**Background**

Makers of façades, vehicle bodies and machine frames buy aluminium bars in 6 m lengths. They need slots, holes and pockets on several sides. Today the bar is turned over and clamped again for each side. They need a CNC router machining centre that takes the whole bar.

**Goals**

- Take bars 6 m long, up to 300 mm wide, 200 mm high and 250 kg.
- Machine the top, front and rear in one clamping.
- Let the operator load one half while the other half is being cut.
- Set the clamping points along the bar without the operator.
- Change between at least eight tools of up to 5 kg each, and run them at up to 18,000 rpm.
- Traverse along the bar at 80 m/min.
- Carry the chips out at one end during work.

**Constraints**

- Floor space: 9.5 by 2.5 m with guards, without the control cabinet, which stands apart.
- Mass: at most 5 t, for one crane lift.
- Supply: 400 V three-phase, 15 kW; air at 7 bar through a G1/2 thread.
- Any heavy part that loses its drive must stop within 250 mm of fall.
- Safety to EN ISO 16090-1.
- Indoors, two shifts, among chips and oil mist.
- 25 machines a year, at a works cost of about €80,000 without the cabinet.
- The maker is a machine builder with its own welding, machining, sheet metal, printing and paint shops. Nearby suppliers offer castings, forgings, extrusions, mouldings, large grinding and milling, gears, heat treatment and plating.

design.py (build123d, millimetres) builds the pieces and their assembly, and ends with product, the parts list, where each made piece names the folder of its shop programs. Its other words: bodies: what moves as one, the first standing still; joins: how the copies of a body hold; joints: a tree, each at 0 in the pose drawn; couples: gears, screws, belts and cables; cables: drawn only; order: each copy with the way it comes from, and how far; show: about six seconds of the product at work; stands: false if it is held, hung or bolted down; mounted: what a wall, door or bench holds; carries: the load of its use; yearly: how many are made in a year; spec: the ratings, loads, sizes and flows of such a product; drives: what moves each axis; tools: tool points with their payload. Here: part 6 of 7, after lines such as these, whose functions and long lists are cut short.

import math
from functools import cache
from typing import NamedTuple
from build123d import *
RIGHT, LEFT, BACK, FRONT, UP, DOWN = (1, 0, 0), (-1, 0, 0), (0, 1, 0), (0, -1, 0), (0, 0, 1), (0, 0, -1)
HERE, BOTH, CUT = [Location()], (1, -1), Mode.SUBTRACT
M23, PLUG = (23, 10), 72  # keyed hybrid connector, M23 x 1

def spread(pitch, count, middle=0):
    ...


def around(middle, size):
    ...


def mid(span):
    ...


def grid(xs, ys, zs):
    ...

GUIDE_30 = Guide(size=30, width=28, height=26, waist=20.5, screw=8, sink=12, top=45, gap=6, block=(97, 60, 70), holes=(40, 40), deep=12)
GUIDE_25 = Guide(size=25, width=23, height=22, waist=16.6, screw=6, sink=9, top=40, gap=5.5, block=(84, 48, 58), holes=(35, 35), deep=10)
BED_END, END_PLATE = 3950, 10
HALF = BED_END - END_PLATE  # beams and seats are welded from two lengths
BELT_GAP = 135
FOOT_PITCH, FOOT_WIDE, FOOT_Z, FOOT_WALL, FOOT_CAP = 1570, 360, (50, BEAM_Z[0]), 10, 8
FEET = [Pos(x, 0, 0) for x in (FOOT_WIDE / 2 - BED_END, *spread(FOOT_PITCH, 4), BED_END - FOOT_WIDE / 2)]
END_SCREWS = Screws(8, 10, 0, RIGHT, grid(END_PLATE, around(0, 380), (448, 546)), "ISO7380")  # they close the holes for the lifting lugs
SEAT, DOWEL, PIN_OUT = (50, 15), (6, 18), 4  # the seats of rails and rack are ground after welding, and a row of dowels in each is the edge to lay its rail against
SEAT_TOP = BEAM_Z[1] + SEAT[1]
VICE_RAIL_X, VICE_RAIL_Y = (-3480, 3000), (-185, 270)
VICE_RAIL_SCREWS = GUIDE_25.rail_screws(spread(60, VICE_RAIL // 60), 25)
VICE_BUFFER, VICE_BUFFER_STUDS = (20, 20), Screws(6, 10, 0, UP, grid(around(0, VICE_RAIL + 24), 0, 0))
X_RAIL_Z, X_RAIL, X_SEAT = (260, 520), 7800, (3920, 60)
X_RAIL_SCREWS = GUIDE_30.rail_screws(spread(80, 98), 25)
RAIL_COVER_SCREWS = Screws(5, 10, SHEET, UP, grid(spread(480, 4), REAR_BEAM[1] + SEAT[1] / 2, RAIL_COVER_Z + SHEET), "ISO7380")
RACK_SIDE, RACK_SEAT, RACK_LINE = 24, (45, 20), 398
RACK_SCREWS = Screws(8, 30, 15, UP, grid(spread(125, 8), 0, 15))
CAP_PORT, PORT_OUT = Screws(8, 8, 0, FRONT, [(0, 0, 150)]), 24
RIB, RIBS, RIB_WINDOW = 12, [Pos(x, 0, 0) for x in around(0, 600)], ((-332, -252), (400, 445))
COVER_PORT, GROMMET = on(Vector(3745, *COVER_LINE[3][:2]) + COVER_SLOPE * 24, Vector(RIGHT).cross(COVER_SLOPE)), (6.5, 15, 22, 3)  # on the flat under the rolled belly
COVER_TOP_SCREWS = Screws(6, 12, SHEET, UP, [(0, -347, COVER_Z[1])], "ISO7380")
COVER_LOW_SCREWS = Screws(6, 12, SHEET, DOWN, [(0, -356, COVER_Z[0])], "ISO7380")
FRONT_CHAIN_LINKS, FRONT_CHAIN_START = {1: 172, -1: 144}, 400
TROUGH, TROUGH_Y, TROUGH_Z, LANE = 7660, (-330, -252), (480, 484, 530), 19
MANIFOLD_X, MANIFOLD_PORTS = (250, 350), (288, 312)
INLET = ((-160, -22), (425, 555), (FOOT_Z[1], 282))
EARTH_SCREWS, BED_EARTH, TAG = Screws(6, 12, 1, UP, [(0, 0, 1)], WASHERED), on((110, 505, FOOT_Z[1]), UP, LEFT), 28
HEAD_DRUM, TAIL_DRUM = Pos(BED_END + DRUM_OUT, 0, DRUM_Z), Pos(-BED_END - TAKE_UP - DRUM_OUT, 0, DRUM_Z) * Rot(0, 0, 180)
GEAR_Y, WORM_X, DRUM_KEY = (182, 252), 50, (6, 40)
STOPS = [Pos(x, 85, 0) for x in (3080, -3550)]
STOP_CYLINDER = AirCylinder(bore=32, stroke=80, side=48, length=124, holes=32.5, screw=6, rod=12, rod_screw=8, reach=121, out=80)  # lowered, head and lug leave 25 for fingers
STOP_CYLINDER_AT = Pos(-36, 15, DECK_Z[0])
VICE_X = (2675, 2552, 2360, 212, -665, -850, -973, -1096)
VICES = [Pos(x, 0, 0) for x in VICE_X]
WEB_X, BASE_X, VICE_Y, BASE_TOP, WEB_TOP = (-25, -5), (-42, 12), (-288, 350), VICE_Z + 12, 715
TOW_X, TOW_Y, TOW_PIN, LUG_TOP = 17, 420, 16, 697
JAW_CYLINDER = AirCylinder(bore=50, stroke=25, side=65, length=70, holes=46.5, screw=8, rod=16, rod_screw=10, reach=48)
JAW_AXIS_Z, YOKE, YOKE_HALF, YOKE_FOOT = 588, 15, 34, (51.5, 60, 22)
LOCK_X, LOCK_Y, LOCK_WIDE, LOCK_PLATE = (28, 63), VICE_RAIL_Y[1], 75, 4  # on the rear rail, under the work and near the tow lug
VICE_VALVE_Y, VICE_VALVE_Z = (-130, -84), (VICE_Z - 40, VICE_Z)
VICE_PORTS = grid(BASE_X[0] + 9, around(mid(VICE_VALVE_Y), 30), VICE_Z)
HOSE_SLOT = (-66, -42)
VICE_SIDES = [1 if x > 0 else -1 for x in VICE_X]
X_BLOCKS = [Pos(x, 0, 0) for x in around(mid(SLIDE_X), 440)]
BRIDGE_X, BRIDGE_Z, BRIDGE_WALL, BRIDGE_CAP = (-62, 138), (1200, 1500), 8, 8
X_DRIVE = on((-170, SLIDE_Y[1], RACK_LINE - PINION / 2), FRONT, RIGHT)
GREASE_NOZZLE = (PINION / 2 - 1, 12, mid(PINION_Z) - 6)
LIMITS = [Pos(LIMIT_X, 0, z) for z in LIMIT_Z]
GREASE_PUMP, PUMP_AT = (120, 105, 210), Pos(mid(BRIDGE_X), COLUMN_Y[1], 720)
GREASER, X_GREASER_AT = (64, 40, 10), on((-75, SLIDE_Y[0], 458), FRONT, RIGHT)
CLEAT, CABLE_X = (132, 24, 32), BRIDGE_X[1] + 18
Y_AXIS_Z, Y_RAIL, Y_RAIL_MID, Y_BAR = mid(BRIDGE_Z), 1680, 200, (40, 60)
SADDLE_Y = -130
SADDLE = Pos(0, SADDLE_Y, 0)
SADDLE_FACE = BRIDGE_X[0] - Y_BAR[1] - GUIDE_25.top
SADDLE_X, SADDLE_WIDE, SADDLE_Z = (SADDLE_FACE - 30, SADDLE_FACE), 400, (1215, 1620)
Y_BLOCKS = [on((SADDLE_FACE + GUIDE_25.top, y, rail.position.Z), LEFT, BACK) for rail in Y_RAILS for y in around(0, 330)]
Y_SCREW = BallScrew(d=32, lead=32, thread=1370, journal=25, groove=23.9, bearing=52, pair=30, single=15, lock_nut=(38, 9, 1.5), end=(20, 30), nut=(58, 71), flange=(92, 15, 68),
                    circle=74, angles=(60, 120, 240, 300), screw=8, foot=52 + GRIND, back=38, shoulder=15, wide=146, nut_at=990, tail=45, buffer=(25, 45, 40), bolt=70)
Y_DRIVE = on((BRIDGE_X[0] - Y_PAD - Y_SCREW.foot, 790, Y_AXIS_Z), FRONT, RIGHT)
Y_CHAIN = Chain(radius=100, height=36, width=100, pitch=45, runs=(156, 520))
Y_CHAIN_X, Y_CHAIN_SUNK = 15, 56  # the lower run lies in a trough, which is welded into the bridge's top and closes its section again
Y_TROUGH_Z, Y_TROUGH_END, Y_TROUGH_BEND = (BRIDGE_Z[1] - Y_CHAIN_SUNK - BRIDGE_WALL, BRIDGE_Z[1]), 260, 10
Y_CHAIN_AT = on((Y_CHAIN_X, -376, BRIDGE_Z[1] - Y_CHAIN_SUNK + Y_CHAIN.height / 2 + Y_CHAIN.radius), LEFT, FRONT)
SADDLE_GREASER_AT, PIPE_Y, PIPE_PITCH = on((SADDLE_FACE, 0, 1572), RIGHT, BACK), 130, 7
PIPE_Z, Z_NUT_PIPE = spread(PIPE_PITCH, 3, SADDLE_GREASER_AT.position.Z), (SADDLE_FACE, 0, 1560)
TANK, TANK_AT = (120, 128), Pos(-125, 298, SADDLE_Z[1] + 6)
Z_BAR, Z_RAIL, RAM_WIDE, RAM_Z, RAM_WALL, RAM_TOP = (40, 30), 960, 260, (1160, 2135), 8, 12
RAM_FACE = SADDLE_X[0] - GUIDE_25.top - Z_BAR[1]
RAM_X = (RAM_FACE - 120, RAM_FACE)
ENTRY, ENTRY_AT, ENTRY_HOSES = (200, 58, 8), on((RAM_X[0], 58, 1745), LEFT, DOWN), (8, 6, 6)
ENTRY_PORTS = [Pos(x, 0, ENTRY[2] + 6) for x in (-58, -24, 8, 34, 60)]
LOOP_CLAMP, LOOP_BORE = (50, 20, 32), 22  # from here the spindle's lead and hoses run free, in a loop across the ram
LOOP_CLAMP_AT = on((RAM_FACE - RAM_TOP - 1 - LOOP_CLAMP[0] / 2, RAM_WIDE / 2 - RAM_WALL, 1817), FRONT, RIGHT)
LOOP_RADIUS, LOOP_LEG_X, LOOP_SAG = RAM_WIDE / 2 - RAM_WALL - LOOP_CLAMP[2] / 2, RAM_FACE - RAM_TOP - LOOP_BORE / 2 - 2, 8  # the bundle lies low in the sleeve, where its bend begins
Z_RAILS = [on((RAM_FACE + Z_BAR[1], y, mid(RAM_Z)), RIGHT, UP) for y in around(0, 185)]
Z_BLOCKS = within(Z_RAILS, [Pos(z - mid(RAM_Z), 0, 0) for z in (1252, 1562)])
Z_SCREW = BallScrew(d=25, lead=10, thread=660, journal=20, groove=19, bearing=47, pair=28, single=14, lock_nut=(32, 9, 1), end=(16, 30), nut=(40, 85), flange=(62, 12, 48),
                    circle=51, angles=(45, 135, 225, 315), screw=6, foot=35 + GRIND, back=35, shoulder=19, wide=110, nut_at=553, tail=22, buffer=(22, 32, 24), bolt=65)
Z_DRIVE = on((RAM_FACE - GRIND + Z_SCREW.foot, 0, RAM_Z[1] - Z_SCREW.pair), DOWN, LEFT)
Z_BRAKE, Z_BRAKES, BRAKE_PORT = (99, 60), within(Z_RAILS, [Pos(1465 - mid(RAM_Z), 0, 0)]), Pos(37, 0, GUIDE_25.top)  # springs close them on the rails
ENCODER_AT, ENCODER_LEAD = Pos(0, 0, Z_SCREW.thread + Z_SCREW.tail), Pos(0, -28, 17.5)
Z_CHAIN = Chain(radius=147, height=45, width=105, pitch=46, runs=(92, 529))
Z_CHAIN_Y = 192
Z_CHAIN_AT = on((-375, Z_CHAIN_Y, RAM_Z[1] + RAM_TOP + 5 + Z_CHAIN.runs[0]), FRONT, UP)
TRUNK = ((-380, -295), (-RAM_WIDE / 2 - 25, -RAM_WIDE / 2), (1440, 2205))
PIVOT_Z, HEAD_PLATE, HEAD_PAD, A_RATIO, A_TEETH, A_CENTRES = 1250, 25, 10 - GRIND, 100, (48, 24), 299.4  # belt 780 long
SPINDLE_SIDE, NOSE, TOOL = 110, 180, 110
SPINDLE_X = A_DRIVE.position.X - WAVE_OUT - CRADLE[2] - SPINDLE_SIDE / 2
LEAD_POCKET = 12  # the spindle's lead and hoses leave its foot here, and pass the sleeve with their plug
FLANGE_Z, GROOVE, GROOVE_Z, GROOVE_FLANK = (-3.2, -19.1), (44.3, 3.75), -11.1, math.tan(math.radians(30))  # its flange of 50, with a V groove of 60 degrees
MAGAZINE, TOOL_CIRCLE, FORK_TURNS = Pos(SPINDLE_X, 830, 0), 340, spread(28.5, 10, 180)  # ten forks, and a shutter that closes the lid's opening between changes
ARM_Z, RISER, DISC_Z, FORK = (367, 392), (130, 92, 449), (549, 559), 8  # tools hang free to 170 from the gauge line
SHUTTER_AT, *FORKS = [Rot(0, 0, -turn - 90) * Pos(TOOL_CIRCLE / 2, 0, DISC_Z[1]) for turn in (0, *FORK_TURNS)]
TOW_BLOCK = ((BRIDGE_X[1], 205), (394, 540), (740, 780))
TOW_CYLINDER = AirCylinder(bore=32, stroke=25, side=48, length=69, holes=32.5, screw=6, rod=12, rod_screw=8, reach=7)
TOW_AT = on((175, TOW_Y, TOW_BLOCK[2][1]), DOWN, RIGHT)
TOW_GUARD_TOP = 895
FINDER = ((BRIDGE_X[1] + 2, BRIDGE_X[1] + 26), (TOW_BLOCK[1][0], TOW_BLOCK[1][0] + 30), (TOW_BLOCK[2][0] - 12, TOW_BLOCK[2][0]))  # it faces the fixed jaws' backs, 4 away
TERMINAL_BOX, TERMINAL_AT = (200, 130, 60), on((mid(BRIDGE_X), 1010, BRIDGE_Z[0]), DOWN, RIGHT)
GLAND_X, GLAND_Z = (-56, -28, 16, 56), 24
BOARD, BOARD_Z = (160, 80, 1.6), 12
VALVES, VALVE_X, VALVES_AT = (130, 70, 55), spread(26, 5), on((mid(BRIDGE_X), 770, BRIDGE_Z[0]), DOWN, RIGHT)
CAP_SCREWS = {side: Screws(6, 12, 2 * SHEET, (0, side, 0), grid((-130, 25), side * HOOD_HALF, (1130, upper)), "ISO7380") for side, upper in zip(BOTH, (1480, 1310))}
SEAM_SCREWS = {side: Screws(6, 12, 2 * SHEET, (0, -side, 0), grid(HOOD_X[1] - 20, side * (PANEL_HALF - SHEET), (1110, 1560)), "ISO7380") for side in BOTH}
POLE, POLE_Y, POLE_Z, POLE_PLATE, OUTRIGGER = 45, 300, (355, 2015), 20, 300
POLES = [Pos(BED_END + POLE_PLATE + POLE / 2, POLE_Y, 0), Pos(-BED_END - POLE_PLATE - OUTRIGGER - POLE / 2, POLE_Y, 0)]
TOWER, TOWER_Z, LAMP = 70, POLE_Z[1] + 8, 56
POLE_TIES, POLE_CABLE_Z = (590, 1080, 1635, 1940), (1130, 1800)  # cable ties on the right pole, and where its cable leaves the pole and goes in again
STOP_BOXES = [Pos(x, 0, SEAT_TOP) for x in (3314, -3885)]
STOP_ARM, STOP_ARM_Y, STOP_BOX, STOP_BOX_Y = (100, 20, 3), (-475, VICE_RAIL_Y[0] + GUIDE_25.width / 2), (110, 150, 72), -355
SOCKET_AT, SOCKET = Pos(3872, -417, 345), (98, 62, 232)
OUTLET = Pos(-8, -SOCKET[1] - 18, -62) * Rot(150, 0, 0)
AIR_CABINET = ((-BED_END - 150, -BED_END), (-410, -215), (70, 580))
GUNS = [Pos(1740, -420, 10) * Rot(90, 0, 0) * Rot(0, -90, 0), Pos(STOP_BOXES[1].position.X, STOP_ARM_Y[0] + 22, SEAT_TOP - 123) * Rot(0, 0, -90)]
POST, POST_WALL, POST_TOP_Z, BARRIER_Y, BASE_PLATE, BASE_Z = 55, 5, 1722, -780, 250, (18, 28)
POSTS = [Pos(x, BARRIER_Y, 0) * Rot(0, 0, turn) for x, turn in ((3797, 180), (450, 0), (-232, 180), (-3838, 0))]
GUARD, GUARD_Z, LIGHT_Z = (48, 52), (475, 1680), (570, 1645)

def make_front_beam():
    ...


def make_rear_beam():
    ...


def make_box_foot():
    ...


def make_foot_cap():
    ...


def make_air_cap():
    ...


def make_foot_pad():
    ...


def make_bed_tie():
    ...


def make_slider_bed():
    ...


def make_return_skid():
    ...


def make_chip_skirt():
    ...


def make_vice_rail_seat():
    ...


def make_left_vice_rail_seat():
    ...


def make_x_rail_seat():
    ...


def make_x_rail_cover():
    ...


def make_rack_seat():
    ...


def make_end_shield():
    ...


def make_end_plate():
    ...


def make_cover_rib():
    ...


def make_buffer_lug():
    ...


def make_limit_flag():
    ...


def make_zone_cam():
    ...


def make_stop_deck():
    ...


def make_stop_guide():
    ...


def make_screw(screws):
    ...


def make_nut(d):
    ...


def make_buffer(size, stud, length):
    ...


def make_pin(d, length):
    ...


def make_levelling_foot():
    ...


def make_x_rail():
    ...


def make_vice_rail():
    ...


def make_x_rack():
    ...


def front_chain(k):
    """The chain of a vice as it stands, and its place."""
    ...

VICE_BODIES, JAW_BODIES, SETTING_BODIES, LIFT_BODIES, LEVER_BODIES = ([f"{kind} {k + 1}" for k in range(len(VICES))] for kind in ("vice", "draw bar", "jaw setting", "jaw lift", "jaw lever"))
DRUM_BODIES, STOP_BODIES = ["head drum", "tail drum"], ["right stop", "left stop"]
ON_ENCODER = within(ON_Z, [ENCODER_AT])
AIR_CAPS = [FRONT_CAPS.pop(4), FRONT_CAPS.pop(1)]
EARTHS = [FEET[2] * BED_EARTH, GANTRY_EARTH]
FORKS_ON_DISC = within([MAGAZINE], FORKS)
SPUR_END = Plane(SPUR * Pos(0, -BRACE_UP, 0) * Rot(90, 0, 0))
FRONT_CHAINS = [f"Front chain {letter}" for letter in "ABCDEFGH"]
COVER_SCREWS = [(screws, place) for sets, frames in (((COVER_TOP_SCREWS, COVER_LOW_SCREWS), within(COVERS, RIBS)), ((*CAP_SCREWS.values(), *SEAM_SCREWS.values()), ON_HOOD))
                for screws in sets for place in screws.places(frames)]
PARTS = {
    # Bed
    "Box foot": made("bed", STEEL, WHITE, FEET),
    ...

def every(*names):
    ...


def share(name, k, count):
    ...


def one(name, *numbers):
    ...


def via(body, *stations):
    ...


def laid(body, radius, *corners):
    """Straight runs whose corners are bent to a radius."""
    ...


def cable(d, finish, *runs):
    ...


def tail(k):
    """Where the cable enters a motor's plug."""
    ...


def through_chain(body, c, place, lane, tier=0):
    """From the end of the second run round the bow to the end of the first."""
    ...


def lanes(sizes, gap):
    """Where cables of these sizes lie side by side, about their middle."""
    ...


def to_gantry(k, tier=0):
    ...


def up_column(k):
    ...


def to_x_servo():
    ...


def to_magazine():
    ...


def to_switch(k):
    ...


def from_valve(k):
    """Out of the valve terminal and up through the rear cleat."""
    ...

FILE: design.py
def to_saddle(k, start):
    """Along the bridge's top, down into the trough and through the Y chain."""
    y, lane, low = start[-1][1][1], RAM_LANES[k], BRIDGE_Z[1] + Y_CHAIN.height / 2
    x, run = Y_CHAIN_X - lane, through_chain("gantry", Y_CHAIN, Y_CHAIN_AT, lane)
    return start + laid("gantry", 40, (CABLE_X, y, low - 40), (CABLE_X, y, low), (x, y, low), (x, Y_TROUGH_END + 15, low)) + run[:-1] + via("saddle", run[-1][1:])


def on_saddle(k, end, *corners):
    """Down behind the Y chain's end link, and across to the saddle."""
    x, high, (_, y, z) = Y_CHAIN_X - RAM_LANES[k], Y_CHAIN_AT.position.Z + Y_CHAIN.radius, (*corners, end)[0]
    return laid("saddle", 18, (x, y - 18, high), (x, y, high), (x, y, z), *corners, end)


def to_z_chain(k):
    lane, high, (fall, rise) = RAM_LANES[k], Y_CHAIN_AT.position.Z + Y_CHAIN.radius, around(Z_CHAIN_AT.position.X, 2 * Z_CHAIN.radius)
    across = SADDLE_Y + Z_CHAIN_Y - lane
    return (laid("saddle", 48, (-90, across, high), (rise, across, high), (rise, across, high + 48))
            + through_chain("ram", Z_CHAIN, SADDLE * Z_CHAIN_AT, lane)[1:] + via("ram", ((fall, across, RAM_Z[1] - 20), DOWN)))


def to_ram(k, start):
    run, rest = to_saddle(k, start), to_z_chain(k)
    (x, y, z), across = run[-1][1], rest[0][1][1]
    return run + laid("saddle", 40, (x, y, z), (x, across, z), (x - 40, across, z)) + rest


def to_entry(k, port, out, plug=0):
    """Down behind the ram to its connector plate."""
    end, across = (SADDLE * ENTRY_AT * ENTRY_PORTS[port] * Pos(0, 0, plug)).position, SADDLE_Y + Z_CHAIN_Y - RAM_LANES[k]
    return laid("ram", 38, (out, across, 1900), (out, across, end.Z), (out, end.Y, end.Z), end)


def to_spindle(port, aside, above, inside=0):
    """From the connector plate up through the loop clamp, over to the ram's front wall, down it and through the hollow reducer.
    Nothing holds it between the clamp and the spindle, so all of that length takes up the head's twist."""
    start = (SADDLE * ENTRY_AT * ENTRY_PORTS[port] * Pos(0, 0, -inside)).position
    x, rear, top = (SADDLE * LOOP_CLAMP_AT * Pos(-above, LOOP_CLAMP[1] / 2, LOOP_CLAMP[2] / 2 + aside)).position
    knee, slant, bend = Vector(x, rear, start.Z), Vector(0.6, 0.8, 0), 38
    leg, y, z = LOOP_LEG_X - above, SADDLE_Y + aside, PIVOT_Z - LOOP_SAG
    fixed = via("ram", (start, RIGHT), ((RAM_X[0] + 2 * RAM_WALL, start.Y, start.Z), RIGHT), (knee - slant * bend, slant), (knee + Vector(UP) * bend, UP), ((x, rear, top), UP))
    loop = via("ram", ((mid((x, leg)), SADDLE_Y, top + LOOP_RADIUS - aside), FRONT), ((mid((x, leg)), y - LOOP_RADIUS, top), DOWN),
               ((leg, y, z + LOOP_RADIUS), DOWN), ((LOOP_LEG_X - LOOP_RADIUS, y, z + above), LEFT))
    return fixed + loop + via("head", ((SPINDLE_X + SPINDLE_SIDE / 2 - LEAD_POCKET, y, PIVOT_Z + above), LEFT))


def from_encoder():
    """Through the front rail bar, round the ram, and up the trunk to the junction box."""
    start, hole = (ON_ENCODER[0] * ENCODER_LEAD).position, RAM_FACE + Z_BAR[1] / 2
    x, y = mid(TRUNK[0]) - 10, SADDLE_Y + mid(TRUNK[1])
    return via("ram", (start, FRONT)) + laid("ram", 28, (hole, SADDLE_Y + Z_RAILS[0].position.Y + Z_BAR[0] / 2, start.Z), (hole, y, start.Z), (x, y, start.Z), (x, y, TRUNK[2][1]))


def to_tow_cylinder(k):
    x, y, z = VALVE_FACE + Vector(VALVE_X[-1], 14 + 10 * k, 0)
    return via("gantry", ((x, y, z), DOWN), ((140, y, 1018 - 10 * k), RIGHT), ((184, 720, 1018 - 10 * k), FRONT), ((184, 570, 1018 - 10 * k), FRONT), ((145, 482 + 12 * k, 940), DOWN),
               ((145, 482 + 12 * k, 880 - 45 * k), DOWN), (TOW_AT.position + Vector(-14, TOW_CYLINDER.side / 2, 57 - 45 * k), FRONT))


def to_sensor_box(start, *corners):
    (x, _, z), rear = start, TOW_BLOCK[1][1] + 8
    return laid("gantry", 12, start, (x, rear, z), *[(u, v, TOW_GUARD_TOP + 10) for u, v in ((x, rear), *corners)])


def to_board(k):
    x, y, z = TERMINAL_AT.position + Vector(GLAND_X[k], 0, -GLAND_Z)
    return via("gantry", ((x, y - 100, z), BACK), ((x, y - TERMINAL_BOX[1] / 2 + 3, z), BACK), ((x, y - BOARD[1] / 2, z + GLAND_Z - BOARD_Z - 7), BACK))


def x_grease_pipes():
    """To the four blocks and to the pinion."""
    (x, y, z), nozzle = (X_GREASER_AT * Pos(0, 0, GREASER[2] / 2)).position, (X_DRIVE * Pos(GREASE_NOZZLE)).position
    pipes = [laid("gantry", 12, (x + 10 * side, y, edge), (x + 10 * side, y, level), (place.position.X - side * GUIDE_30.block[0] / 2, y, level))
             for edge, level in zip(around(z, GREASER[1]), X_RAIL_Z) for side, place in zip((-1, 1), X_BLOCKS)]
    return pipes + [via("gantry", ((x - 22, y, z - GREASER[1] / 2), DOWN), ((x - 22, y, RACK_LINE), DOWN), (nozzle + Vector(20, 0, 0), LEFT), (nozzle, LEFT))]


def saddle_grease_pipes():
    """To the eight blocks and the two ball nuts."""
    def pipe(*corners):
        return laid("saddle", 12, *[SADDLE.position + Vector(corner) for corner in corners])
    near, top, (length, wide, _) = SADDLE_FACE + 7, SADDLE_GREASER_AT.position.Z, GUIDE_25.block
    (y_end, y_low), y_high, flange = (Y_BLOCKS[1].position.Y, Y_BLOCKS[1].position.Z), Y_BLOCKS[2].position.Z, Y_DRIVE.position.Y - Y_SCREW.nut_at + Y_SCREW.flange[1] / 2 - SADDLE_Y
    pipes = [pipe(Z_NUT_PIPE, (Z_DRIVE.position.X + Z_SCREW.flange[2] / 2, *Z_NUT_PIPE[1:])),
             pipe((near, -20, top - GREASER[1] / 2), (near, -20, top - 45), (near, flange, top - 45), (near, flange, Y_AXIS_Z + 34))]
    for side in BOTH:
        inner, outer, y = side * (y_end - length / 2), side * (y_end + length / 2), side * PIPE_Y
        pipes.append(pipe((near, side * GREASER[0] / 2, top - 15), (near, inner - 13 * side, top - 15), (near, inner - 13 * side, y_high), (near, inner, y_high)))
        for k, (z, level) in enumerate(zip(PIPE_Z, (Z_BLOCKS[1].position.Z - 32, Z_BLOCKS[0].position.Z + 32, y_low))):
            far = SADDLE_X[0] - 12 - PIPE_PITCH * k
            end = [(far, side * (Z_RAILS[1].position.Y + wide / 2), level)] if k < 2 else [(far, outer + 14 * side, level), (near, outer + 14 * side, level), (near, outer, level)]
            pipes.append(pipe((SADDLE_FACE + GREASER[2], 27 * side, z), (SADDLE_FACE + 24, 27 * side, z), (SADDLE_FACE + 24, y, z), (far, y, z), (far, y, level), *end))
    return pipes


def along_rear(x, k):
    """On the feet behind the rear beam, to the connector box."""
    y, z, right = INLET[1][0] + 14 + 10 * k, FOOT_Z[1] + 7, x > INLET_X[1]
    return via("bed", ((x, y, z), LEFT if right else RIGHT), ((INLET_X[right], y, z), LEFT if right else RIGHT))


def under_bed(x, k):
    return via("bed", ((x, -250, 110), BACK), ((x, 230, 150), BACK)) + along_rear(x - math.copysign(200, x - INLET_X[1]), k)


def to_air_cabinet(x, k):
    """Between the beams, on the ties, and out under the left end plate."""
    y, z, out = 10 - BELT_GAP + 10 * k, 485, 440 - 10 * k
    return via("bed", *[((x, y, z), LEFT), ((-3650, y, z), LEFT)][x < -3600:], ((-HALF, y, out), LEFT), ((-BED_END - 80, AIR_CABINET[1][1], out), FRONT))


def behind_cover(k, x):
    """From the air cabinet under the end shield, and through the ribs' windows as far as x."""
    y, z = spread(12, 6, mid(RIB_WINDOW[0]))[k], RIB_WINDOW[1][0] + 6
    return laid("bed", 35, (-BED_END, y, 170), (-3900, y, 170), (-3900, y, z), (x, y, z))


def to_coupling(k):
    x, y, z = CAP_PORT.places(AIR_CAPS)[k].position
    return behind_cover(5 * k, x - 30) + via("bed", ((x + 15, y - PORT_OUT, 330), DOWN), ((x, y - PORT_OUT, z + 11), DOWN))


def to_manifold(k, x):
    """Up through the trough's floor, before or behind the rib that stands under the manifold."""
    beyond = x > math.copysign(mid(MANIFOLD_X), x)
    return behind_cover(k, x - (10 if beyond else 70)) + via("bed", *[((x + 14, mid(TROUGH_Y), 432), UP)] * beyond, ((x, mid(TROUGH_Y), TROUGH_Z[1]), UP))


def coil(start, end, turns, radius=42):
    frame, length = Plane(start, z_dir=Vector(end) - Vector(start)), math.dist(start, end)
    steps = [(k / (4 * turns), math.cos(k * math.pi / 2), math.sin(k * math.pi / 2)) for k in range(4 * turns + 1)]
    ways = [(frame.y_dir * c - frame.x_dir * s + frame.z_dir * (length / turns / (2 * math.pi * radius))).normalized() for _, c, s in steps]
    return via("bed", *[(frame.from_local_coords((radius * c, radius * s, length * t)), way) for (t, c, s), way in zip(steps, ways)])


def from_post(k):
    x, y, _ = (POSTS[k] * Pos(POST / 2 + 26, 0, 0)).position
    return via("bed", ((x, y, LIGHT_Z[0]), DOWN), ((x, y, GUARD_Z[0] - 20), DOWN))


def from_tower(k):
    (x, y, _), (low, high) = POLES[k].position, POLE_CABLE_Z
    outside = [((x, y, high + 40), DOWN), ((x, y + 20, high), (0, 0.8, -0.6)), ((x, y + 40, high - 40), DOWN),
               ((x, y + 40, low + 40), DOWN), ((x, y + 20, low), (0, -0.8, -0.6)), ((x, y, low - 40), DOWN)]
    return via("bed", ((x, y, TOWER_Z + 68), DOWN), *outside * (k == 0), ((x, y, POLE_Z[0] - 10), DOWN))


def from_stop_box(k):
    x, z = STOP_BOXES[k].position.X, SEAT_TOP + STOP_ARM[1] + 25
    return via("bed", ((x, STOP_BOX_Y + STOP_BOX[1] / 2 - 2, z), BACK), ((x, STOP_ARM_Y[1], z), BACK))


def vice_lines(k):
    """Air and bus from the manifold through a vice's chain to its valve block; from there to its rail clamp, to both sides of its piston and to the piston's sensors."""
    def on_vice(*stations):
        return via(VICE_BODIES[k], *[(VICES[k].position + Vector(point), way) for point, way in stations])

    def feed(tier, port, level):
        (c, place), (x, y, _) = front_chain(k), port
        run = through_chain("bed", c._replace(runs=(c.runs[0], c.runs[1] + FRONT_CHAIN_START - MANIFOLD_X[1])), place, 0, tier)
        rise, lane = mid(HOSE_SLOT) + tier * VICE_SIDES[k], place.position.Y
        return run[:-1] + via(VICE_BODIES[k], run[-1][1:]) + on_vice(((rise, lane, 598), UP), ((rise, lane, level - 35), UP), ((x, lane + 50, level), BACK), ((x, y - 22, level), BACK),
                                                                     ((x, y, BASE_TOP), DOWN), (port, DOWN))
    side, cap, belly, lock = BASE_X[1], -JAW_CYLINDER.length, JAW_AXIS_Z - JAW_CYLINDER.side / 2, LOCK_Y - LOCK_WIDE / 2
    to_lock = [(VICE_X[k] + x, y, z) for x, y, z in (*grid(BASE_X[0] + 4, (VICE_VALVE_Y[1], lock - 28), 588), *grid(mid(LOCK_X), (lock - 28, lock), 598))]
    return [cable(6, HOSE, feed(3.5, VICE_PORTS[0], 660)), cable(6, SIGNAL, feed(-3.5, VICE_PORTS[1], 672)), cable(4, HOSE, laid(VICE_BODIES[k], 20, *to_lock)),
            cable(6, HOSE, on_vice(((side, -102, 595), RIGHT), ((45, cap, 595), BACK))),
            cable(6, HOSE, on_vice(((mid(BASE_X), -92, VICE_VALVE_Z[0]), DOWN), ((5, -55, 528), BACK), ((25, -15, belly), UP))),
            cable(4, SIGNAL, on_vice(((side, -92, 612), RIGHT), ((32, cap, 612), BACK)))]


def stop_lines(k):
    """Both sides of the piston, and its sensors."""
    face = (STOPS[k] * STOP_CYLINDER_AT).position - Vector(12, STOP_CYLINDER.side / 2, 0)
    return [cable(d, finish, via("bed", (face - Vector(0, 0, drop), FRONT)), to_air_cabinet(face.X - 160, 1 + 3 * k + j))
            for j, (d, finish, drop) in enumerate(((6, HOSE, 12), (5, SIGNAL, 70), (6, HOSE, STOP_CYLINDER.length - 12)))]


POWER, SIGNAL, HOSE, COILED, EARTH, GREASE = "#d2691e rubber", "#3a3a3c rubber", "#2a5db0 plastic", "#b8452c plastic", "#7fae2b plastic", "#d8d2b8 plastic"
X_LANES, RAM_LANES = lanes((12, 12, 10, 8, 8, 9, 12, 6, 10, 12), 1.5), lanes((12, 12, 10, 8, 6, 6, 8, 6, 6), 1.5)
INLET_X = [FEET[2].position.X + x for x in INLET[0]]
PLUG_END, COVER_ENTRY = Plane(SOCKET_AT * OUTLET * Pos(0, 0, 128)), Plane(COVER_PORT)
VALVE_FACE, TANK_SIDE = VALVES_AT.position + Vector(0, 0, -VALVES[2]), (SADDLE * TANK_AT).position + Vector(TANK[0] / 2 - 4, 0, 0)
Z_TAIL, X_FEED, PUMP_X = tail(2), X_GREASER_AT.position, around(PUMP_AT.position.X, GREASE_PUMP[0])
BRAKE_ENDS = [(SADDLE * brake * BRAKE_PORT).position for brake in Z_BRAKES]
CABLES = [
    cable(12, POWER, to_ram(0, up_column(0)), to_entry(0, 0, -440), laid("ram", 40, *[Z_TAIL + Vector(x, 0, z) for x, z in ((-40, -91), (0, -91), (0, 0))])),
    cable(12, POWER, to_ram(1, up_column(1)), to_entry(1, 1, -508, PLUG)),
    cable(12, POWER, to_spindle(1, 0, 5, 30)),
    cable(10, POWER, to_ram(2, up_column(2)), via("ram", ((-560, 70, 1960), DOWN), (tail(3), DOWN))),
    cable(8, SIGNAL, to_ram(3, up_column(3)), via("ram", ((-480, SADDLE_Y + 110, 2060), FRONT), ((-440, SADDLE_Y - 20, 2150), UP), ((mid(TRUNK[0]), SADDLE_Y + mid(TRUNK[1]) + 22, TRUNK[2][1] + 45), FRONT))),
    cable(6, GREASE, to_saddle(4, laid("gantry", 18, (PUMP_X[1], 722, 780), (118, 722, 780), (118, 722, 1120), (CABLE_X, 722, 1120), (CABLE_X, 722, 1150))),
          on_saddle(4, (SADDLE * SADDLE_GREASER_AT * Pos(0, 0, GREASER[2])).position)),
    cable(6, GREASE, laid("gantry", 20, (PUMP_X[0], 745, 780), (X_FEED.X, 745, 780), (X_FEED.X, 745, X_FEED.Z), X_FEED)),
    *[cable(4, GREASE, pipe) for pipe in x_grease_pipes() + saddle_grease_pipes()],
    cable(6, HOSE, to_saddle(5, from_valve(0)), on_saddle(5, *[BRAKE_ENDS[1] + Vector(x, 0, z) for x, z in ((0, 4), (85, 53), (85, 4))])),  # rail brakes
    cable(6, HOSE, laid("saddle", 18, *[BRAKE_ENDS[k] + Vector(x, 0, -4) for k, x in ((1, 0), (1, 57), (0, 57), (0, 0))])),
    cable(8, HOSE, to_ram(6, from_valve(1)), to_entry(6, 2, -530), to_spindle(2, 6, -3.5)),  # tool release
    cable(6, HOSE, to_ram(7, from_valve(2)), to_entry(7, 3, -540), to_spindle(3, -1.5, -6.5)),  # purge air
    cable(6, HOSE, to_saddle(8, from_valve(3)), via("saddle", (TANK_SIDE + Vector(45, -240, 60), BACK), (TANK_SIDE + Vector(45, -45, 60), BACK), (TANK_SIDE + Vector(0, 0, 60), LEFT))),
    cable(6, HOSE, via("saddle", (TANK_SIDE + Vector(0, 0, 16), RIGHT), (TANK_SIDE + Vector(30, -30, 16), FRONT), (TANK_SIDE + Vector(30, -125, 16), FRONT)),
          to_z_chain(8), to_entry(8, 4, -520), to_spindle(4, -7, -2)),  # mist
    cable(8, HOSE, up_column(4), via("gantry", ((CABLE_X, 720, 1066), BACK), ((160, 800, 1130), UP), (VALVES_AT.position + Vector(VALVES[0] / 2, 24, -20), LEFT))),
    cable(9, SIGNAL, up_column(5), via("gantry", ((CABLE_X, 720, 1050), BACK), ((CABLE_X, 800, 1050), BACK)), to_board(2)),
    cable(12, POWER, up_column(6), via("gantry", ((CABLE_X, 720, 1034), BACK), ((CABLE_X, 810, 1034), BACK), ((-100, 1020, 1080), BACK), (tail(1), UP))),
    cable(6, EARTH, to_gantry(7), via("gantry", ((EARTHS[1] * Pos(TAG, 0, 3.7)).position, DOWN))),
    cable(6, EARTH, via("bed", ((EARTHS[0] * Pos(TAG, 0, 3.7)).position, LEFT), ((INLET_X[1], BED_EARTH.position.Y, FOOT_Z[1] + 12), LEFT))),
    cable(10, POWER, to_magazine()),
    cable(12, POWER, to_x_servo()),

    *[cable(5, SIGNAL, to_switch(k)) for k in range(len(LIMITS))],
    cable(5, SIGNAL, laid("gantry", 18, *[PUMP_AT.position + Vector(-40, GREASE_PUMP[1] + y, z) for y, z in ((0, 45), (30, 45), (30, 380))]), to_board(0)),
    cable(5, SIGNAL, laid("gantry", 18, (184, 515, TOW_GUARD_TOP + 20), (184, 515, 990), (184, 850, 990), (10, 850, 990), (10, 850, 1110)), to_board(1)),
    cable(7, SIGNAL, via("gantry", (VALVES_AT.position + Vector(GLAND_X[3], VALVES[1] / 2, -GLAND_Z), BACK)), to_board(3)),
    cable(4, SIGNAL, to_sensor_box((mid(FINDER[0]), FINDER[1][1], mid(FINDER[2])), (mid(FINDER[0]), 515), (178, 515))),
    *[cable(4, SIGNAL, to_sensor_box((x, TOW_Y + TOW_CYLINDER.side / 2, TOW_AT.position.Z + z), (x, 530))) for x, z in ((183, 20), (189, 50))],  # tow pin down and up
    *[cable(6, HOSE, to_tow_cylinder(k)) for k in range(2)],
    cable(6, SIGNAL, via("ram", ((mid(TRUNK[0]) - 40, SADDLE_Y + mid(TRUNK[1]), TRUNK[2][1] + 45), LEFT), ((-470, SADDLE_Y - 160, 2130), DOWN), ((-470, SADDLE_Y - 90, 1650), DOWN)),
          via("head", ((SPINDLE_X, SADDLE_Y - SPINDLE_SIDE / 2, PIVOT_Z + 120), BACK))),
    cable(5, SIGNAL, from_encoder()),
    cable(6, SIGNAL, from_post(0), via("bed", ((COVER_ENTRY.origin.X, -560, 235), BACK), *[(COVER_ENTRY.offset(z).origin, -COVER_ENTRY.z_dir) for z in (20, -15)],
                                       ((3690, -310, 285), LEFT), ((3550, -310, 190), DOWN)), under_bed(3550, 0)),
    *[cable(6, SIGNAL, from_post(k), under_bed(x, k)) for k, x in enumerate((480, -300, -3500), 1)],
    cable(7, SIGNAL, from_tower(0), along_rear(3880, 4)),
    cable(7, SIGNAL, from_tower(1), along_rear(-4000, 4)),
    cable(7, SIGNAL, from_stop_box(0), to_air_cabinet(3150, 0)),
    cable(7, SIGNAL, from_stop_box(1), via("bed", ((-3960, -110, 650), LEFT), ((-4030, -180, 650), FRONT), ((-4030, -260, AIR_CABINET[2][1]), DOWN))),
    cable(10, SIGNAL, via("bed", ((-4020, AIR_CABINET[1][1], 150), BACK), ((-4050, 250, 180), BACK)), along_rear(-BED_END, 0)),
    cable(10, HOSE, via("bed", ((-3990, AIR_CABINET[1][1], 130), BACK), ((-4030, 250, 165), BACK)), along_rear(-BED_END, 1.1)),
    cable(11, SIGNAL, via("bed", (SOCKET_AT.position + Vector(32, -25, -SOCKET[2] / 2), DOWN), ((3850, -440, 50), LEFT), ((3620, -440, 90), LEFT)), under_bed(3520, 5)),
    cable(11, SIGNAL, via("bed", (PLUG_END.origin, PLUG_END.z_dir), ((3940, -540, 110), (0.6, 0.8, 0)), ((3995, -260, 170), BACK), ((4020, 250, 170), BACK),
                          (HEAD_DRUM.position + Vector(WORM_X, mid(GEAR_Y) + 75, 75), UP))),
    *[cable(d, finish, to_manifold(k, side * x)) for side, ks in zip(BOTH, ((4, 3), (1, 2))) for k, x, d, finish in zip(ks, MANIFOLD_PORTS[::side], (10, 6), (HOSE, SIGNAL))],
    *[line for k in range(len(VICES)) for line in vice_lines(k)],
    *stop_lines(0), *stop_lines(1),
    *[cable(8, HOSE, to_coupling(k)) for k in range(2)],
    cable(8, COILED, via("bed", (AIR_CAPS[0].position + Vector(0, -42, 150), FRONT)), coil((2340, -350, 95), (1800, -400, 48), 12), via("bed", (GUNS[0].position, LEFT))),
    cable(8, COILED, via("bed", (AIR_CAPS[1].position + Vector(0, -42, 150), FRONT)), coil((-2380, -360, 110), (-3300, -440, 170), 9), coil((-3400, -470, 215), (-3800, -530, 390), 4),
          via("bed", (GUNS[1].position, UP))),
]


# Order of assembly

def put(way, travel, *names, of=(0, 1)):
    """One step for each name, list of copies or @group; of picks a share of each name's copies."""
    sets = [name if isinstance(name, list) else [name] if name[0] == "@" else share(name, *of) for name in names]
    return [{"put": copies, **({"from": list(way), "travel": travel} if way else {})} for copies in sets]


def first(*names, of=(0, 1)):
    return put(None, 0, together(*names, of=of))


def together(*names, of=(0, 1)):
    return [copy for name in names for copy in share(name, *of)]


def singly(*names):
    return [[copy] for copy in every(*names)]


def moved(name, *path, of=(0, 1)):
    return [{"put": name if isinstance(name, list) else share(name, *of), "path": [list(move) for move in path]}]


def laid_on(belt):
    return [{"put": every(belt), "in_place": "threaded"}]  # an endless belt, slipped over its pulleys while the motor is slack


def group(name, *steps):
    return [{"group": name, "steps": [step for run in steps for step in run]}]


def cover_screws(screws):
    return [copy for copy, (owner, _) in zip(every("Cover screw"), COVER_SCREWS) if owner is screws]


def foot_steps(feet, nuts):
    return [step for foot, nut in zip(every(feet), every(nuts)) for step in group(f"{foot} with nut", put(None, 0, [foot]), put(UP, 80, [nut])) + put(DOWN, 80, f"@{foot} with nut")]


def drum_steps(k):
    of, out, name = (k, 2), (RIGHT, LEFT)[k], DRUM_BODIES[k]
    sides = [put(way, 120, "Drum cheek", together("Drum bearing", "Drum bearing insert", of=(2 * k + j, 4)), "Drum bearing washer", "Drum bearing screw", of=(2 * k + j, 4))
             + put(Plane(PARTS["Drum set screw"].places[2 * k + j]).z_dir, 20, "Drum set screw", of=(2 * k + j, 4)) for j, way in enumerate((BACK, FRONT)[::1 - 2 * k])]
    return (group(name, first(("Head shaft", "Tail shaft")[k]), put(FRONT, 450, *[[copy] for copy in share("Drum disc", *of)[::2 * k - 1]], "Drum shell", of=of), *sides)
            + put(out, 250, "@" + name))


def vice_steps(k):
    of, name = (k, len(VICES)), VICE_BODIES[k]
    return (group(name + " jaw", first("Moving jaw", of=of), put(DOWN, 50, "Jaw pin", of=of), put(BACK, 40, "Moving jaw pad", "Moving pad screw", of=of))
            + group(name, first("Vice beam", of=of), put(DOWN, 60, "Vice block", "Lock plate", "Lock plate screw", "Vice lock", "Cylinder yoke", of=of),
                    put(UP, 110, "Vice block screw", "Vice lock screw", "Yoke screw", of=of),
                    moved(together("Vice cylinder", "Vice piston", of=of), (0, -55, 0), (90, 0, 0)), put(BACK, 40, "Vice cylinder screw", of=of),
                    put(DOWN, 60, "Vice valve", "Hose arm", "Hose arm screw", of=of), put(UP, 110, "Vice valve screw", of=of),
                    put(RIGHT, 50, "Draw bar rail", "Draw bar rail screw", of=of), put(FRONT, 140, one("Draw bar block", 2 * k + 1)), put(BACK, 140, one("Draw bar block", 2 * k + 2)),
                    put(RIGHT, 50, "Draw bar", "Draw bar screw", of=of),
                    put(DOWN, 90, "Drag bracket", "Drag bracket screw", of=of), put(BACK, 60, "Vice rod screw", "Fixed jaw", "Fixed jaw screw", of=of),
                    put(UP, 90, "Support strip", "Support screw", of=of), put(FRONT, 40, "Jaw pad", "Pad screw", of=of),
                    put(FRONT, 520, "Jaw bolt", of=of), put(UP, 120, f"@{name} jaw"), put(RIGHT, 30, "Clamping lever", of=of))
            + moved(["@" + name], (VICE_RAIL_X[1] + 70 - VICE_X[k], 0, 0), (0, 0, 200)))


def stop_steps(k):
    of, name = (k, 2), STOP_BODIES[k]
    return (put(LEFT, 50, "Stop rail", "Stop rail screw", of=of) + put(UP, 120, "Stop block", of=of)
            + group(name, first("End stop", of=of), put(LEFT, 30, "Stop lug", of=of)) + put(UP, 230, "@" + name) + moved(share("Stop screw", k, 3), (-90, 0, 0), (0, 0, 400))
            + group(name + " deck", first("Stop cylinder", "Stop piston", of=of), put(UP, 140, "Stop deck", "Stop cylinder screw", of=of))
            + moved([f"@{name} deck"], (0, -100, 0), (0, 0, 90), (-90, 0, 0), (0, 0, 300)) + put(UP, 40, share("Stop screw", 4 + k, 6), "Stop rod screw", of=of))


def screw_steps(axis, toward):
    """The screw with its nut, housings and bearings; toward points to its fixed end."""
    away, part = [-v for v in toward], lambda *names: every(*[f"{axis} {name}" for name in names])
    return [*put(None, 0, part("ball screw", "ball nut")), *put(away, 450, part("nut housing")), *put(toward, 60, part("nut screw"), part("buffer")[:2]),
            *put(away, 70, part("buffer")[2:], part("float bearing inner", "float bearing outer"), part("circlip"), part("float housing")),
            *put(toward, 130, part("fixed housing"), part("thrust bearing inner", "thrust bearing outer"), part("lock nut"))]


def hood_steps(wall, rows):
    """A hood wall with its curtains; each row is a curtain, its bar and the numbers of its studs."""
    ways = [Plane(PARTS["Curtain stud"].places[numbers[0] - 1]).z_dir for *_, numbers in rows]
    return group(wall, first(wall), *[put(-way, 20, one("Curtain stud", *numbers)) for way, (*_, numbers) in zip(ways, rows)],
                 *[put(way, 20, [curtain], [bar], one("Curtain nut", *numbers)) for way, (curtain, bar, numbers) in zip(ways, rows)])


def corner_rows(k, end):
    return [(curtain, f"Short curtain bar-{3 + 3 * k + j}", (13 + 6 * k + 2 * j, 14 + 6 * k + 2 * j)) for j, curtain in enumerate((f"Side curtain-{k + 1}", f"Corner curtain-{k + 1}", end))]


def pole_steps(k):
    of, out, name = (k, 2), (RIGHT, LEFT)[k], f"pole {k + 1}"
    return (group(name, first("Pole plate", of=of), put(out, 60, *["Pole outrigger"][1 - k:]), put(out, 60, "Lamp pole", of=of),
                  put(UP, 90, "Pole flange", "Tower foot", "Tower screw", "Tower base", "Green lamp", "Amber lamp", "Red lamp", "Tower cap", of=of))
            + put(out, 200, "@" + name, "Pole screw", of=of))


def post_steps(k, post):
    of, name = (k, len(POSTS)), f"barrier {k + 1}"
    return (group(name, first("Post plate", of=of), put(UP, 40, [post], "Post cap", of=of), *[put(BACK, 60, "Fence bar") + put(UP, 60, "Fence spur") + put(SPUR_END.z_dir, 30, "Spur plug")][k != 1:],
                  put(Plane(POSTS[k]).x_dir, 70, "Barrier guard", "Light curtain", "Light curtain screw", of=of))
            + put(UP, 60, "Post anchor", of=of) + moved(["@" + name], (0, 0, 30), (0, -300, 0)) + put(UP, 30, "Anchor nut", of=of))


ORDER = [
    *first("Box foot"), *put(FRONT, 130, every("Foot pad")[::2], every("Foot cap")[:4], "Air cap"), *put(BACK, 130, every("Foot pad")[1::2], every("Foot cap")[4:]),
    *put(UP, 400, *singly("Front beam", "Rear beam"), "Return skid", "Slider bed", *singly("Chip skirt"), "Bed tie", "Stop guide", "Vice rail seat", "Left vice rail seat"),
    *put(FRONT, 60, "Cover rib"), *put(BACK, 60, *singly("X rail seat", "Rack seat"), "Buffer lug", "Limit flag", "Zone cam"),
    *put(RIGHT, 40, "End shield", "End plate", "End screw", of=(0, 2)), *put(LEFT, 40, "End shield", "End plate", "End screw", of=(1, 2)), *foot_steps("Levelling foot", "Foot lock nut"),
    *drum_steps(0), *put(RIGHT, 40, "Cheek screw"), *put(LEFT, 190, "Take up rod", "Take up nut"), *drum_steps(1), *put(LEFT, 150, "Take up lock nut"),
    {"put": every("Chip belt"), "in_place": "threaded"},
    *pole_steps(0), *pole_steps(1), {"put": every("Cable tie"), "in_place": "tied"},
    *put(UP, 20, "Drum key"), *put(BACK, 90, together("Conveyor gear motor", "Conveyor worm wheel")), *put(RIGHT, 30, "Torque arm screw"),
    *put(UP, 30, every("Rail dowel")[:24]), *put(BACK, 30, every("Rail dowel")[24:]),
    *put(UP, 60, "Vice rail", "Vice rail screw"), *put(UP, 120, "Chain trough", "Trough screw", "Vice manifold", "Manifold screw", *FRONT_CHAINS), *moved("Front chain screw", (0, 0, 55), (0, -100, 0)),
    *put(BACK, 60, "X rack", "Rack screw", "X rail", "X rail screw"),
    *moved(every("X block")[1::2], (-4190, 0, 0), (0, 200, 0)), *moved(every("X block")[::2], (-3750, 0, 0), (0, 200, 0)),
    *[step for k, (inward, out) in enumerate(((RIGHT, LEFT), (LEFT, RIGHT))) for step in group(f"absorber {k + 1}", first("X buffer", of=(k, 2)), put(out, 60, one("Buffer nut", 2 * k + 1)))
      + put(inward, 60, f"@absorber {k + 1}") + put(out, 20, one("Buffer nut", 2 * k + 2))], *put(UP, 40, "X rail cover", every("Chip cover screw")[:-4]),
    *group("X drive", first("X reducer", "X reducer output", "X reducer input"), put(FRONT, 40, "X pinion", "Pinion screw, thread lock"),
           put(BACK, 70, together("X servo", "X rotor"), "X servo screw"), put(RIGHT, 90, "Hub screw")),
    *group("carriage", first("Gantry column"), put(UP, 650, "Column collar"), put(DOWN, 40, "Column base"), put(FRONT, 120, "Slide plate"), put(UP, 80, "Bridge", "Y chain trough"), put(LEFT, 40, "Y drive pad", "Y float pad", "Y rail bar"),
           put(RIGHT, 40, "Hood stay"), put(FRONT, 30, "Bridge cap"), put(BACK, 30, "Rear bridge cap", "Magazine arm"), put(UP, 30, "Magazine riser"), put(BACK, 20, "Limit gland", "Grease pump", "Pump screw"),
           put(FRONT, 70, "X limit switch", "Limit switch screw", "Pinion guard", "Pinion guard screw"), put(FRONT, 30, "Grease distributor", "Distributor screw", of=(0, 2))),
    *put(BACK, 300, "@carriage"), *put(BACK, 50, "X block screw"), *put(UP, 30, ["Earth tag-1"], ["Earth screw-1"]), *put(RIGHT, 50, ["Earth tag-2"], ["Earth screw-2"], "Cable cleat", every("Cleat screw")[:-2]),
    *group("anchor tray", put(None, 0, ["Chain tray-1"]), put(UP, 80, "X chain anchor", share("Chain anchor screw", 0, 2)), put(DOWN, 20, every("Chain anchor nut")[:4])),
    *put(BACK, 250, "@anchor tray", every("Chain tray")[1:]), *put(UP, 60, "Tray screw", "Connector box", "Connector box screw"), *moved("X chain", (200, 0, 0), (0, 0, 500)), *put(UP, 60, "X chain screw", "Y chain", "Y chain screw"),
    *moved(["@X drive"], (0, 80, 0), (0, 0, 100), (0, 600, 0)), *put(BACK, 90, "X reducer screw"), *put(UP, 30, ["Motor plug-1"]),
    *[step for k in reversed(range(len(VICES))) for step in vice_steps(k)], *put(UP, 40, "Vice buffer"),
    *stop_steps(0), *stop_steps(1),
    *put(DOWN, 80, "Terminal box", "Terminal box screw", "Distribution board", "Board screw", "Terminal lid", "Lid screw", "Valve terminal", "Valve screw"),
    *group("tow unit", first("Tow cylinder", "Tow piston"), put(DOWN, 80, "Tow pin", "Tow block", "Tow cylinder screw", "Vice finder", "Finder screw")), *put(RIGHT, 90, "@tow unit", "Tow block screw"),
    *group("tow guard", first("Tow guard"), put(UP, 30, "Sensor box"), put(DOWN, 20, "Sensor box screw", of=(0, 2))), *put(RIGHT, 70, "@tow guard", "Tow guard screw"),
    *group("tool disc", first("Magazine disc"), put(UP, 110, "Tool fork", every("Fork screw")[:-2], "Magazine shutter", every("Fork screw")[-2:]),
           *[put(Plane(fork).x_dir, 60, holder) for fork, holder in zip(FORKS_ON_DISC[1:], singly("Stored tool holder"))]),
    *put(UP, 360, "Tool guard", "Tool guard screw", together("Magazine drive", "Magazine flange"), "Magazine drive screw", "@tool disc", "Disc screw", "Magazine lid", every("Chip cover screw")[-4:]),
    *put(RIGHT, 20, ["Motor plug-6"]),
    *put(LEFT, 60, "Y rail", "Y rail screw"), *moved(every("Y block")[::2], (0, 1380, 0), (-80, 0, 0)), *moved(every("Y block")[1::2], (0, 1050, 0), (-80, 0, 0)),
    *group("Z screw", screw_steps("Z", UP), put(BACK, 20, "Z key"), put(DOWN, 50, together("Z encoder", "Z encoder shaft"), share("Sensor box screw", 1, 2))),
    *group("Z pulley set", first("Z servo", "Z rotor"), put(UP, 50, "Z motor pulley"), put(FRONT, 50, ["Z set screw-2"])),
    *group("Z motor", first("Z motor plate"), put(DOWN, 60, "@Z pulley set", "Z servo screw", ["Motor plug-3"])),
    *group("tilt head", first("Head plate"), put(LEFT, 60, together("A reducer", "A reducer output", "A reducer input"), "A reducer screw", together("A servo", "A rotor"), "A servo screw", "Tilt stop post", "A buffer"),
           put(RIGHT, 50, "A servo nut", "A reducer pulley", "A pulley screw", "A motor pulley"), put(BACK, 20, "A set screw"), laid_on("A belt"), put(UP, 30, ["Motor plug-4"])),
    *group("cradle", first("Spindle cradle"), put(RIGHT, 40, "Tilt stop pin")),
    *group("ram", first("Ram"), put(LEFT, 30, "Head pad"), put(RIGHT, 90, "Ram face", "Z rail bar", "Z rail", "Z rail screw", "@Z screw", "Z fixed housing screw", "Z float housing screw"),
           put(DOWN, 450, every("Z block")[1::2], "Z rail brake", every("Z block")[::2]),
           put(UP, 60, "Ram top", "Ram top screw", "Z cover screw"),  # these draw the fixed housing up before its own screws are tightened
           put(UP, 280, "@Z motor"), put(UP, 50, "Motor plate screw", "Z pulley"), put(FRONT, 20, ["Z set screw-1"]), laid_on("Z belt"),
           put(UP, 60, "Belt cover", "Belt cover screw"), put(FRONT, 50, "Cable trunk", "Trunk screw, thread lock"), put(UP, 40, "Junction box"), put(FRONT, 20, "Junction box screw"),
           put(LEFT, 130, share("Head dowel", 0, 2), "@tilt head", "Head plate screw", "@cradle", "Cradle screw", "Cable sleeve", share("Head dowel", 1, 2), together("Spindle motor", "Spindle shaft"), "Spindle screw"),
           moved("Loop clamp", (0, 0, -70), (0, ENTRY_AT.position.Y - LOOP_RADIUS, 0), (-130, 0, 0)), put(BACK, 50, every("Cleat screw")[-2:]),  # in by the connector plate's window, on its bundle
           put(LEFT, 40, "Cable entry", "Entry screw", ["Motor plug-5"]), put(DOWN, 90, "Ram foot cover", "Ram foot screw", "Tool holder")),
    *group("Y drive", screw_steps("Y", BACK), put(BACK, 90, "Y bearing cover", "Y cover screw")),
    *group("saddle", first("Saddle"), put(RIGHT, 60, "@Y drive"), put(LEFT, 60, "Y nut housing screw", "@ram"),
           put(RIGHT, 45, "Z block screw", "Z nut housing screw"), put(RIGHT, 30, "Grease distributor", "Distributor screw", of=(1, 2))),
    *put(LEFT, 110, "Y drive dowel", "@saddle"), *moved("Y motor bracket", (-15, 0, 0), (0, 80, 0), (-200, 0, 0)), *put(LEFT, 75, "Y block screw", "Y fixed housing screw", "Y float housing screw", "Y bracket screw"),
    *put(BACK, 90, "Y coupling"), *put(BACK, 280, together("Y servo", "Y rotor")), *put(BACK, 40, "Y servo screw"), *put(DOWN, 20, ["Motor plug-2"]),
    *group("mist unit", first("Tank shelf"), put(UP, 30, "Mist tank"), put(DOWN, 25, "Tank screw")),
    *group("cable box", first("Cable box"), put(DOWN, 70, "Y chain anchor"), put(UP, 20, share("Chain anchor screw", 2, 4)), put(DOWN, 20, every("Chain anchor nut")[4:])),
    *put(UP, 130, "@mist unit", "Tank shelf screw", "@cable box"), *put(RIGHT, 20, "Cable box screw"), *put(LEFT, 60, "Z chain anchor", share("Chain anchor screw", 3, 4)), *put(UP, 500, "Z chain"), *put(UP, 30, "Z chain screw"),
    *group("hood frame", first("Hood rail"), put(FRONT, 30, ["Hood arm-1"]), put(BACK, 30, ["Hood arm-2"]), put(LEFT, 30, "Screen post")),
    *put(LEFT, 700, "@hood frame"), *put(BACK, 25, "Hood arm screw", of=(0, 2)), *put(FRONT, 25, "Hood arm screw", of=(1, 2)),
    *hood_steps("Front hood corner", corner_rows(0, "Front end curtain-1")), *hood_steps("Rear hood corner", corner_rows(1, "Rear end curtain-1")),
    *hood_steps("Front hood cap", [("Front cap curtain-1", "Short curtain bar-1", (9, 10))]), *hood_steps("Rear hood cap", [("Rear cap curtain-1", "Short curtain bar-2", (11, 12))]),
    *hood_steps("Hood panel", [("Strip curtain-1", "Long curtain bar-1", (1, 2, 3, 4))]), *hood_steps("Hood end panel", [("Strip curtain-2", "Long curtain bar-2", (5, 6, 7, 8))]),
    *put(FRONT, 60, "@Front hood corner", "@Front hood cap", cover_screws(CAP_SCREWS[-1])), *put(BACK, 60, "@Rear hood corner", "@Rear hood cap", cover_screws(CAP_SCREWS[1])),
    *put(RIGHT, 60, "@Hood panel", "Hood panel screw"), *put(BACK, 20, cover_screws(SEAM_SCREWS[-1]), share("Seam nut", 1, 2)), *put(FRONT, 20, cover_screws(SEAM_SCREWS[1]), share("Seam nut", 0, 2)),
    *put(LEFT, 40, share("Hood corner screw", 0, 2), "@Hood end panel", share("Hood corner screw", 1, 2), "Screen", "Screen screw"),
    *put(LEFT, 60, "Air cabinet"), *put(RIGHT, 25, "Air cabinet screw"),
    *group("left cover", put(None, 0, ["Front cover-1"]), put(LEFT, 20, ["Cover end-1"])), *group("right cover", first("Right cover"), put(RIGHT, 20, ["Cover end-2"]), put(Plane(COVER_PORT).z_dir, 20, "Cover grommet")),
    *put(FRONT, 90, "@left cover", "@right cover", every("Front cover")[1:], "Middle cover"), *put(UP, 20, cover_screws(COVER_TOP_SCREWS)), *put(DOWN, 20, cover_screws(COVER_LOW_SCREWS)),
    *group("socket", first("Socket bracket"), put(FRONT, 30, "Interlocked socket"), put(BACK, 20, "Socket screw"), put(PLUG_END.z_dir, 50, "Power plug")),
    *put(RIGHT, 160, "@socket", "Socket bracket screw"), *put(FRONT, 30, "Air coupling"),
    *[step for k in range(2) for step in group(f"stop box {k + 1}", first("Stop box arm", of=(k, 2)), put(UP, 30, "Emergency stop box", "Stop lid screw", "Emergency stop button", "Start button", of=(k, 2)),
                                               put(DOWN, 40, "Stop box screw", of=(k, 2))) + put(UP, 50, f"@stop box {k + 1}")],
    *put(UP, 40, "Stop box arm screw"), *put(FRONT, 80, "Blow gun"),
    *group("hoop", first("Hoop stand"), put(DOWN, 30, "Stand plug"), put(LEFT, 60, "Left hoop half"), put(RIGHT, 60, "Hoop bar", "Right hoop half"), put(BACK, 30, "Hoop tie"),
           foot_steps("Hoop foot", "Hoop lock nut")), *put(FRONT, 300, "@hoop"), *moved("Hoop tie screw", (0, 0, 22), (0, -120, 0), (600, 0, 0)),
    *[step for k, post in enumerate(("Barrier post-1", "Barrier post-2", "Hoop post-1", "Barrier post-3")) for step in post_steps(k, post)], *put(BACK, 45, "Hoop clip", every("Hoop screw")[:4]),
    *put(FRONT, 45, "Barrier panel", every("Hoop screw")[4:]),
]

TOW_CATCH = VICE_X[3] + TOW_X - TOW_AT.position.X
FORK_Y, FORK_Z = (MAGAZINE * SHUTTER_AT).position.Y - SADDLE_Y, DISC_Z[1] + FORK / 2 - GROOVE_Z - PIVOT_Z + NOSE
SHOW = [
    {"move": {"X": TOW_CATCH}, "seconds": 0.2},
    {"move": {"tow pin": TOW_CYLINDER.stroke}, "seconds": 0.2},
    {"move": {"X": TOW_CATCH + 900, "vice 4": 900}, "seconds": 0.8},
    {"move": {"tow pin": 0, **{name: JAW_CYLINDER.stroke for name in JAW_BODIES[:4]}}, "seconds": 0.3},
    {"move": {"X": 3560, "Y": 370, "Z": -130, "spindle": 1800, "right stop": -STOP_CYLINDER.stroke}, "seconds": 2},
    {"move": {"X": 3300, "Z": -155, "spindle": 3600, "head drum": 40}, "seconds": 0.4},
    {"move": {"X": 2500, "Y": -40, "A": 90, "spindle": 5400, "head drum": 150}, "seconds": 1.1},
    {"move": {"X": 2000, "Y": 0, "Z": -475, "spindle": 7200, "head drum": 200}, "seconds": 0.5},
    {"move": {"Y": 200, "Z": 0, "A": 0, "spindle": 9000}, "seconds": 1.1},
    {"move": {"Y": 745, "Z": -200, "A": -90, "spindle": 10800}, "seconds": 1.1},
    {"move": {"X": 2400, "Z": -475, "spindle": 12600}, "seconds": 0.5},
    {"move": {"Y": FORK_Y - 60, "Z": -100, "A": 0, "magazine": FORK_TURNS[0]}, "seconds": 1.1},
    {"move": {"Z": FORK_Z}, "seconds": 0.6},
    {"move": {"Y": FORK_Y - 20}, "seconds": 0.2},
]


def placed(name, piece):
    return [place * piece for place in PARTS[name].places]


if __name__ == "__main__":
    assembly = Compound(children=[
        *placed("Box foot", make_box_foot()),  # Box foot
        *placed("Foot pad", make_foot_pad()),  # Foot pad
        *placed("Foot cap", make_foot_cap()),  # Foot cap
        *placed("Air cap", make_air_cap()),  # Air cap
        *placed("Front beam", make_front_beam()),  # Front beam
        *placed("Rear beam", make_rear_beam()),  # Rear beam
        *placed("Slider bed", make_slider_bed()),  # Slider bed
        *placed("Return skid", make_return_skid()),  # Return skid
        *placed("Chip skirt", make_chip_skirt()),  # Chip skirt
        *placed("Bed tie", make_bed_tie()),  # Bed tie
        *placed("Vice rail seat", make_vice_rail_seat()),  # Vice rail seat
        *placed("Left vice rail seat", make_left_vice_rail_seat()),  # Left vice rail seat
        *placed("X rail seat", make_x_rail_seat()),  # X rail seat
        *placed("Rack seat", make_rack_seat()),  # Rack seat
        *placed("Rail dowel", make_pin(*DOWEL)),  # Rail dowel
        *placed("End shield", make_end_shield()),  # End shield
        *placed("End plate", make_end_plate()),  # End plate
        *placed("End screw", make_screw(END_SCREWS)),  # End screw
        *placed("Cover rib", make_cover_rib()),  # Cover rib
        *placed("Buffer lug", make_buffer_lug()),  # Buffer lug
        *placed("Limit flag", make_limit_flag()),  # Limit flag
        *placed("Zone cam", make_zone_cam()),  # Zone cam
        *placed("Stop deck", make_stop_deck()),  # Stop deck
        *placed("Stop guide", make_stop_guide()),  # Stop guide
        *placed("Levelling foot", make_levelling_foot()),  # Levelling foot
        *placed("Foot lock nut", make_nut(20)),  # Foot lock nut
        *placed("X rail", make_x_rail()),  # X rail
        *placed("X rail screw", make_screw(X_RAIL_SCREWS)),  # X rail screw
        *placed("X rail cover", make_x_rail_cover()),  # X rail cover
        *placed("Chip cover screw", make_screw(RAIL_COVER_SCREWS)),  # Chip cover screw
        *placed("Vice rail", make_vice_rail()),  # Vice rail
        *placed("Vice rail screw", make_screw(VICE_RAIL_SCREWS)),  # Vice rail screw
        *placed("Vice buffer", make_buffer(VICE_BUFFER, 6, 10)),  # Vice buffer
        *placed("X rack", make_x_rack()),  # X rack
        *placed("Rack screw", make_screw(RACK_SCREWS)),  # Rack screw
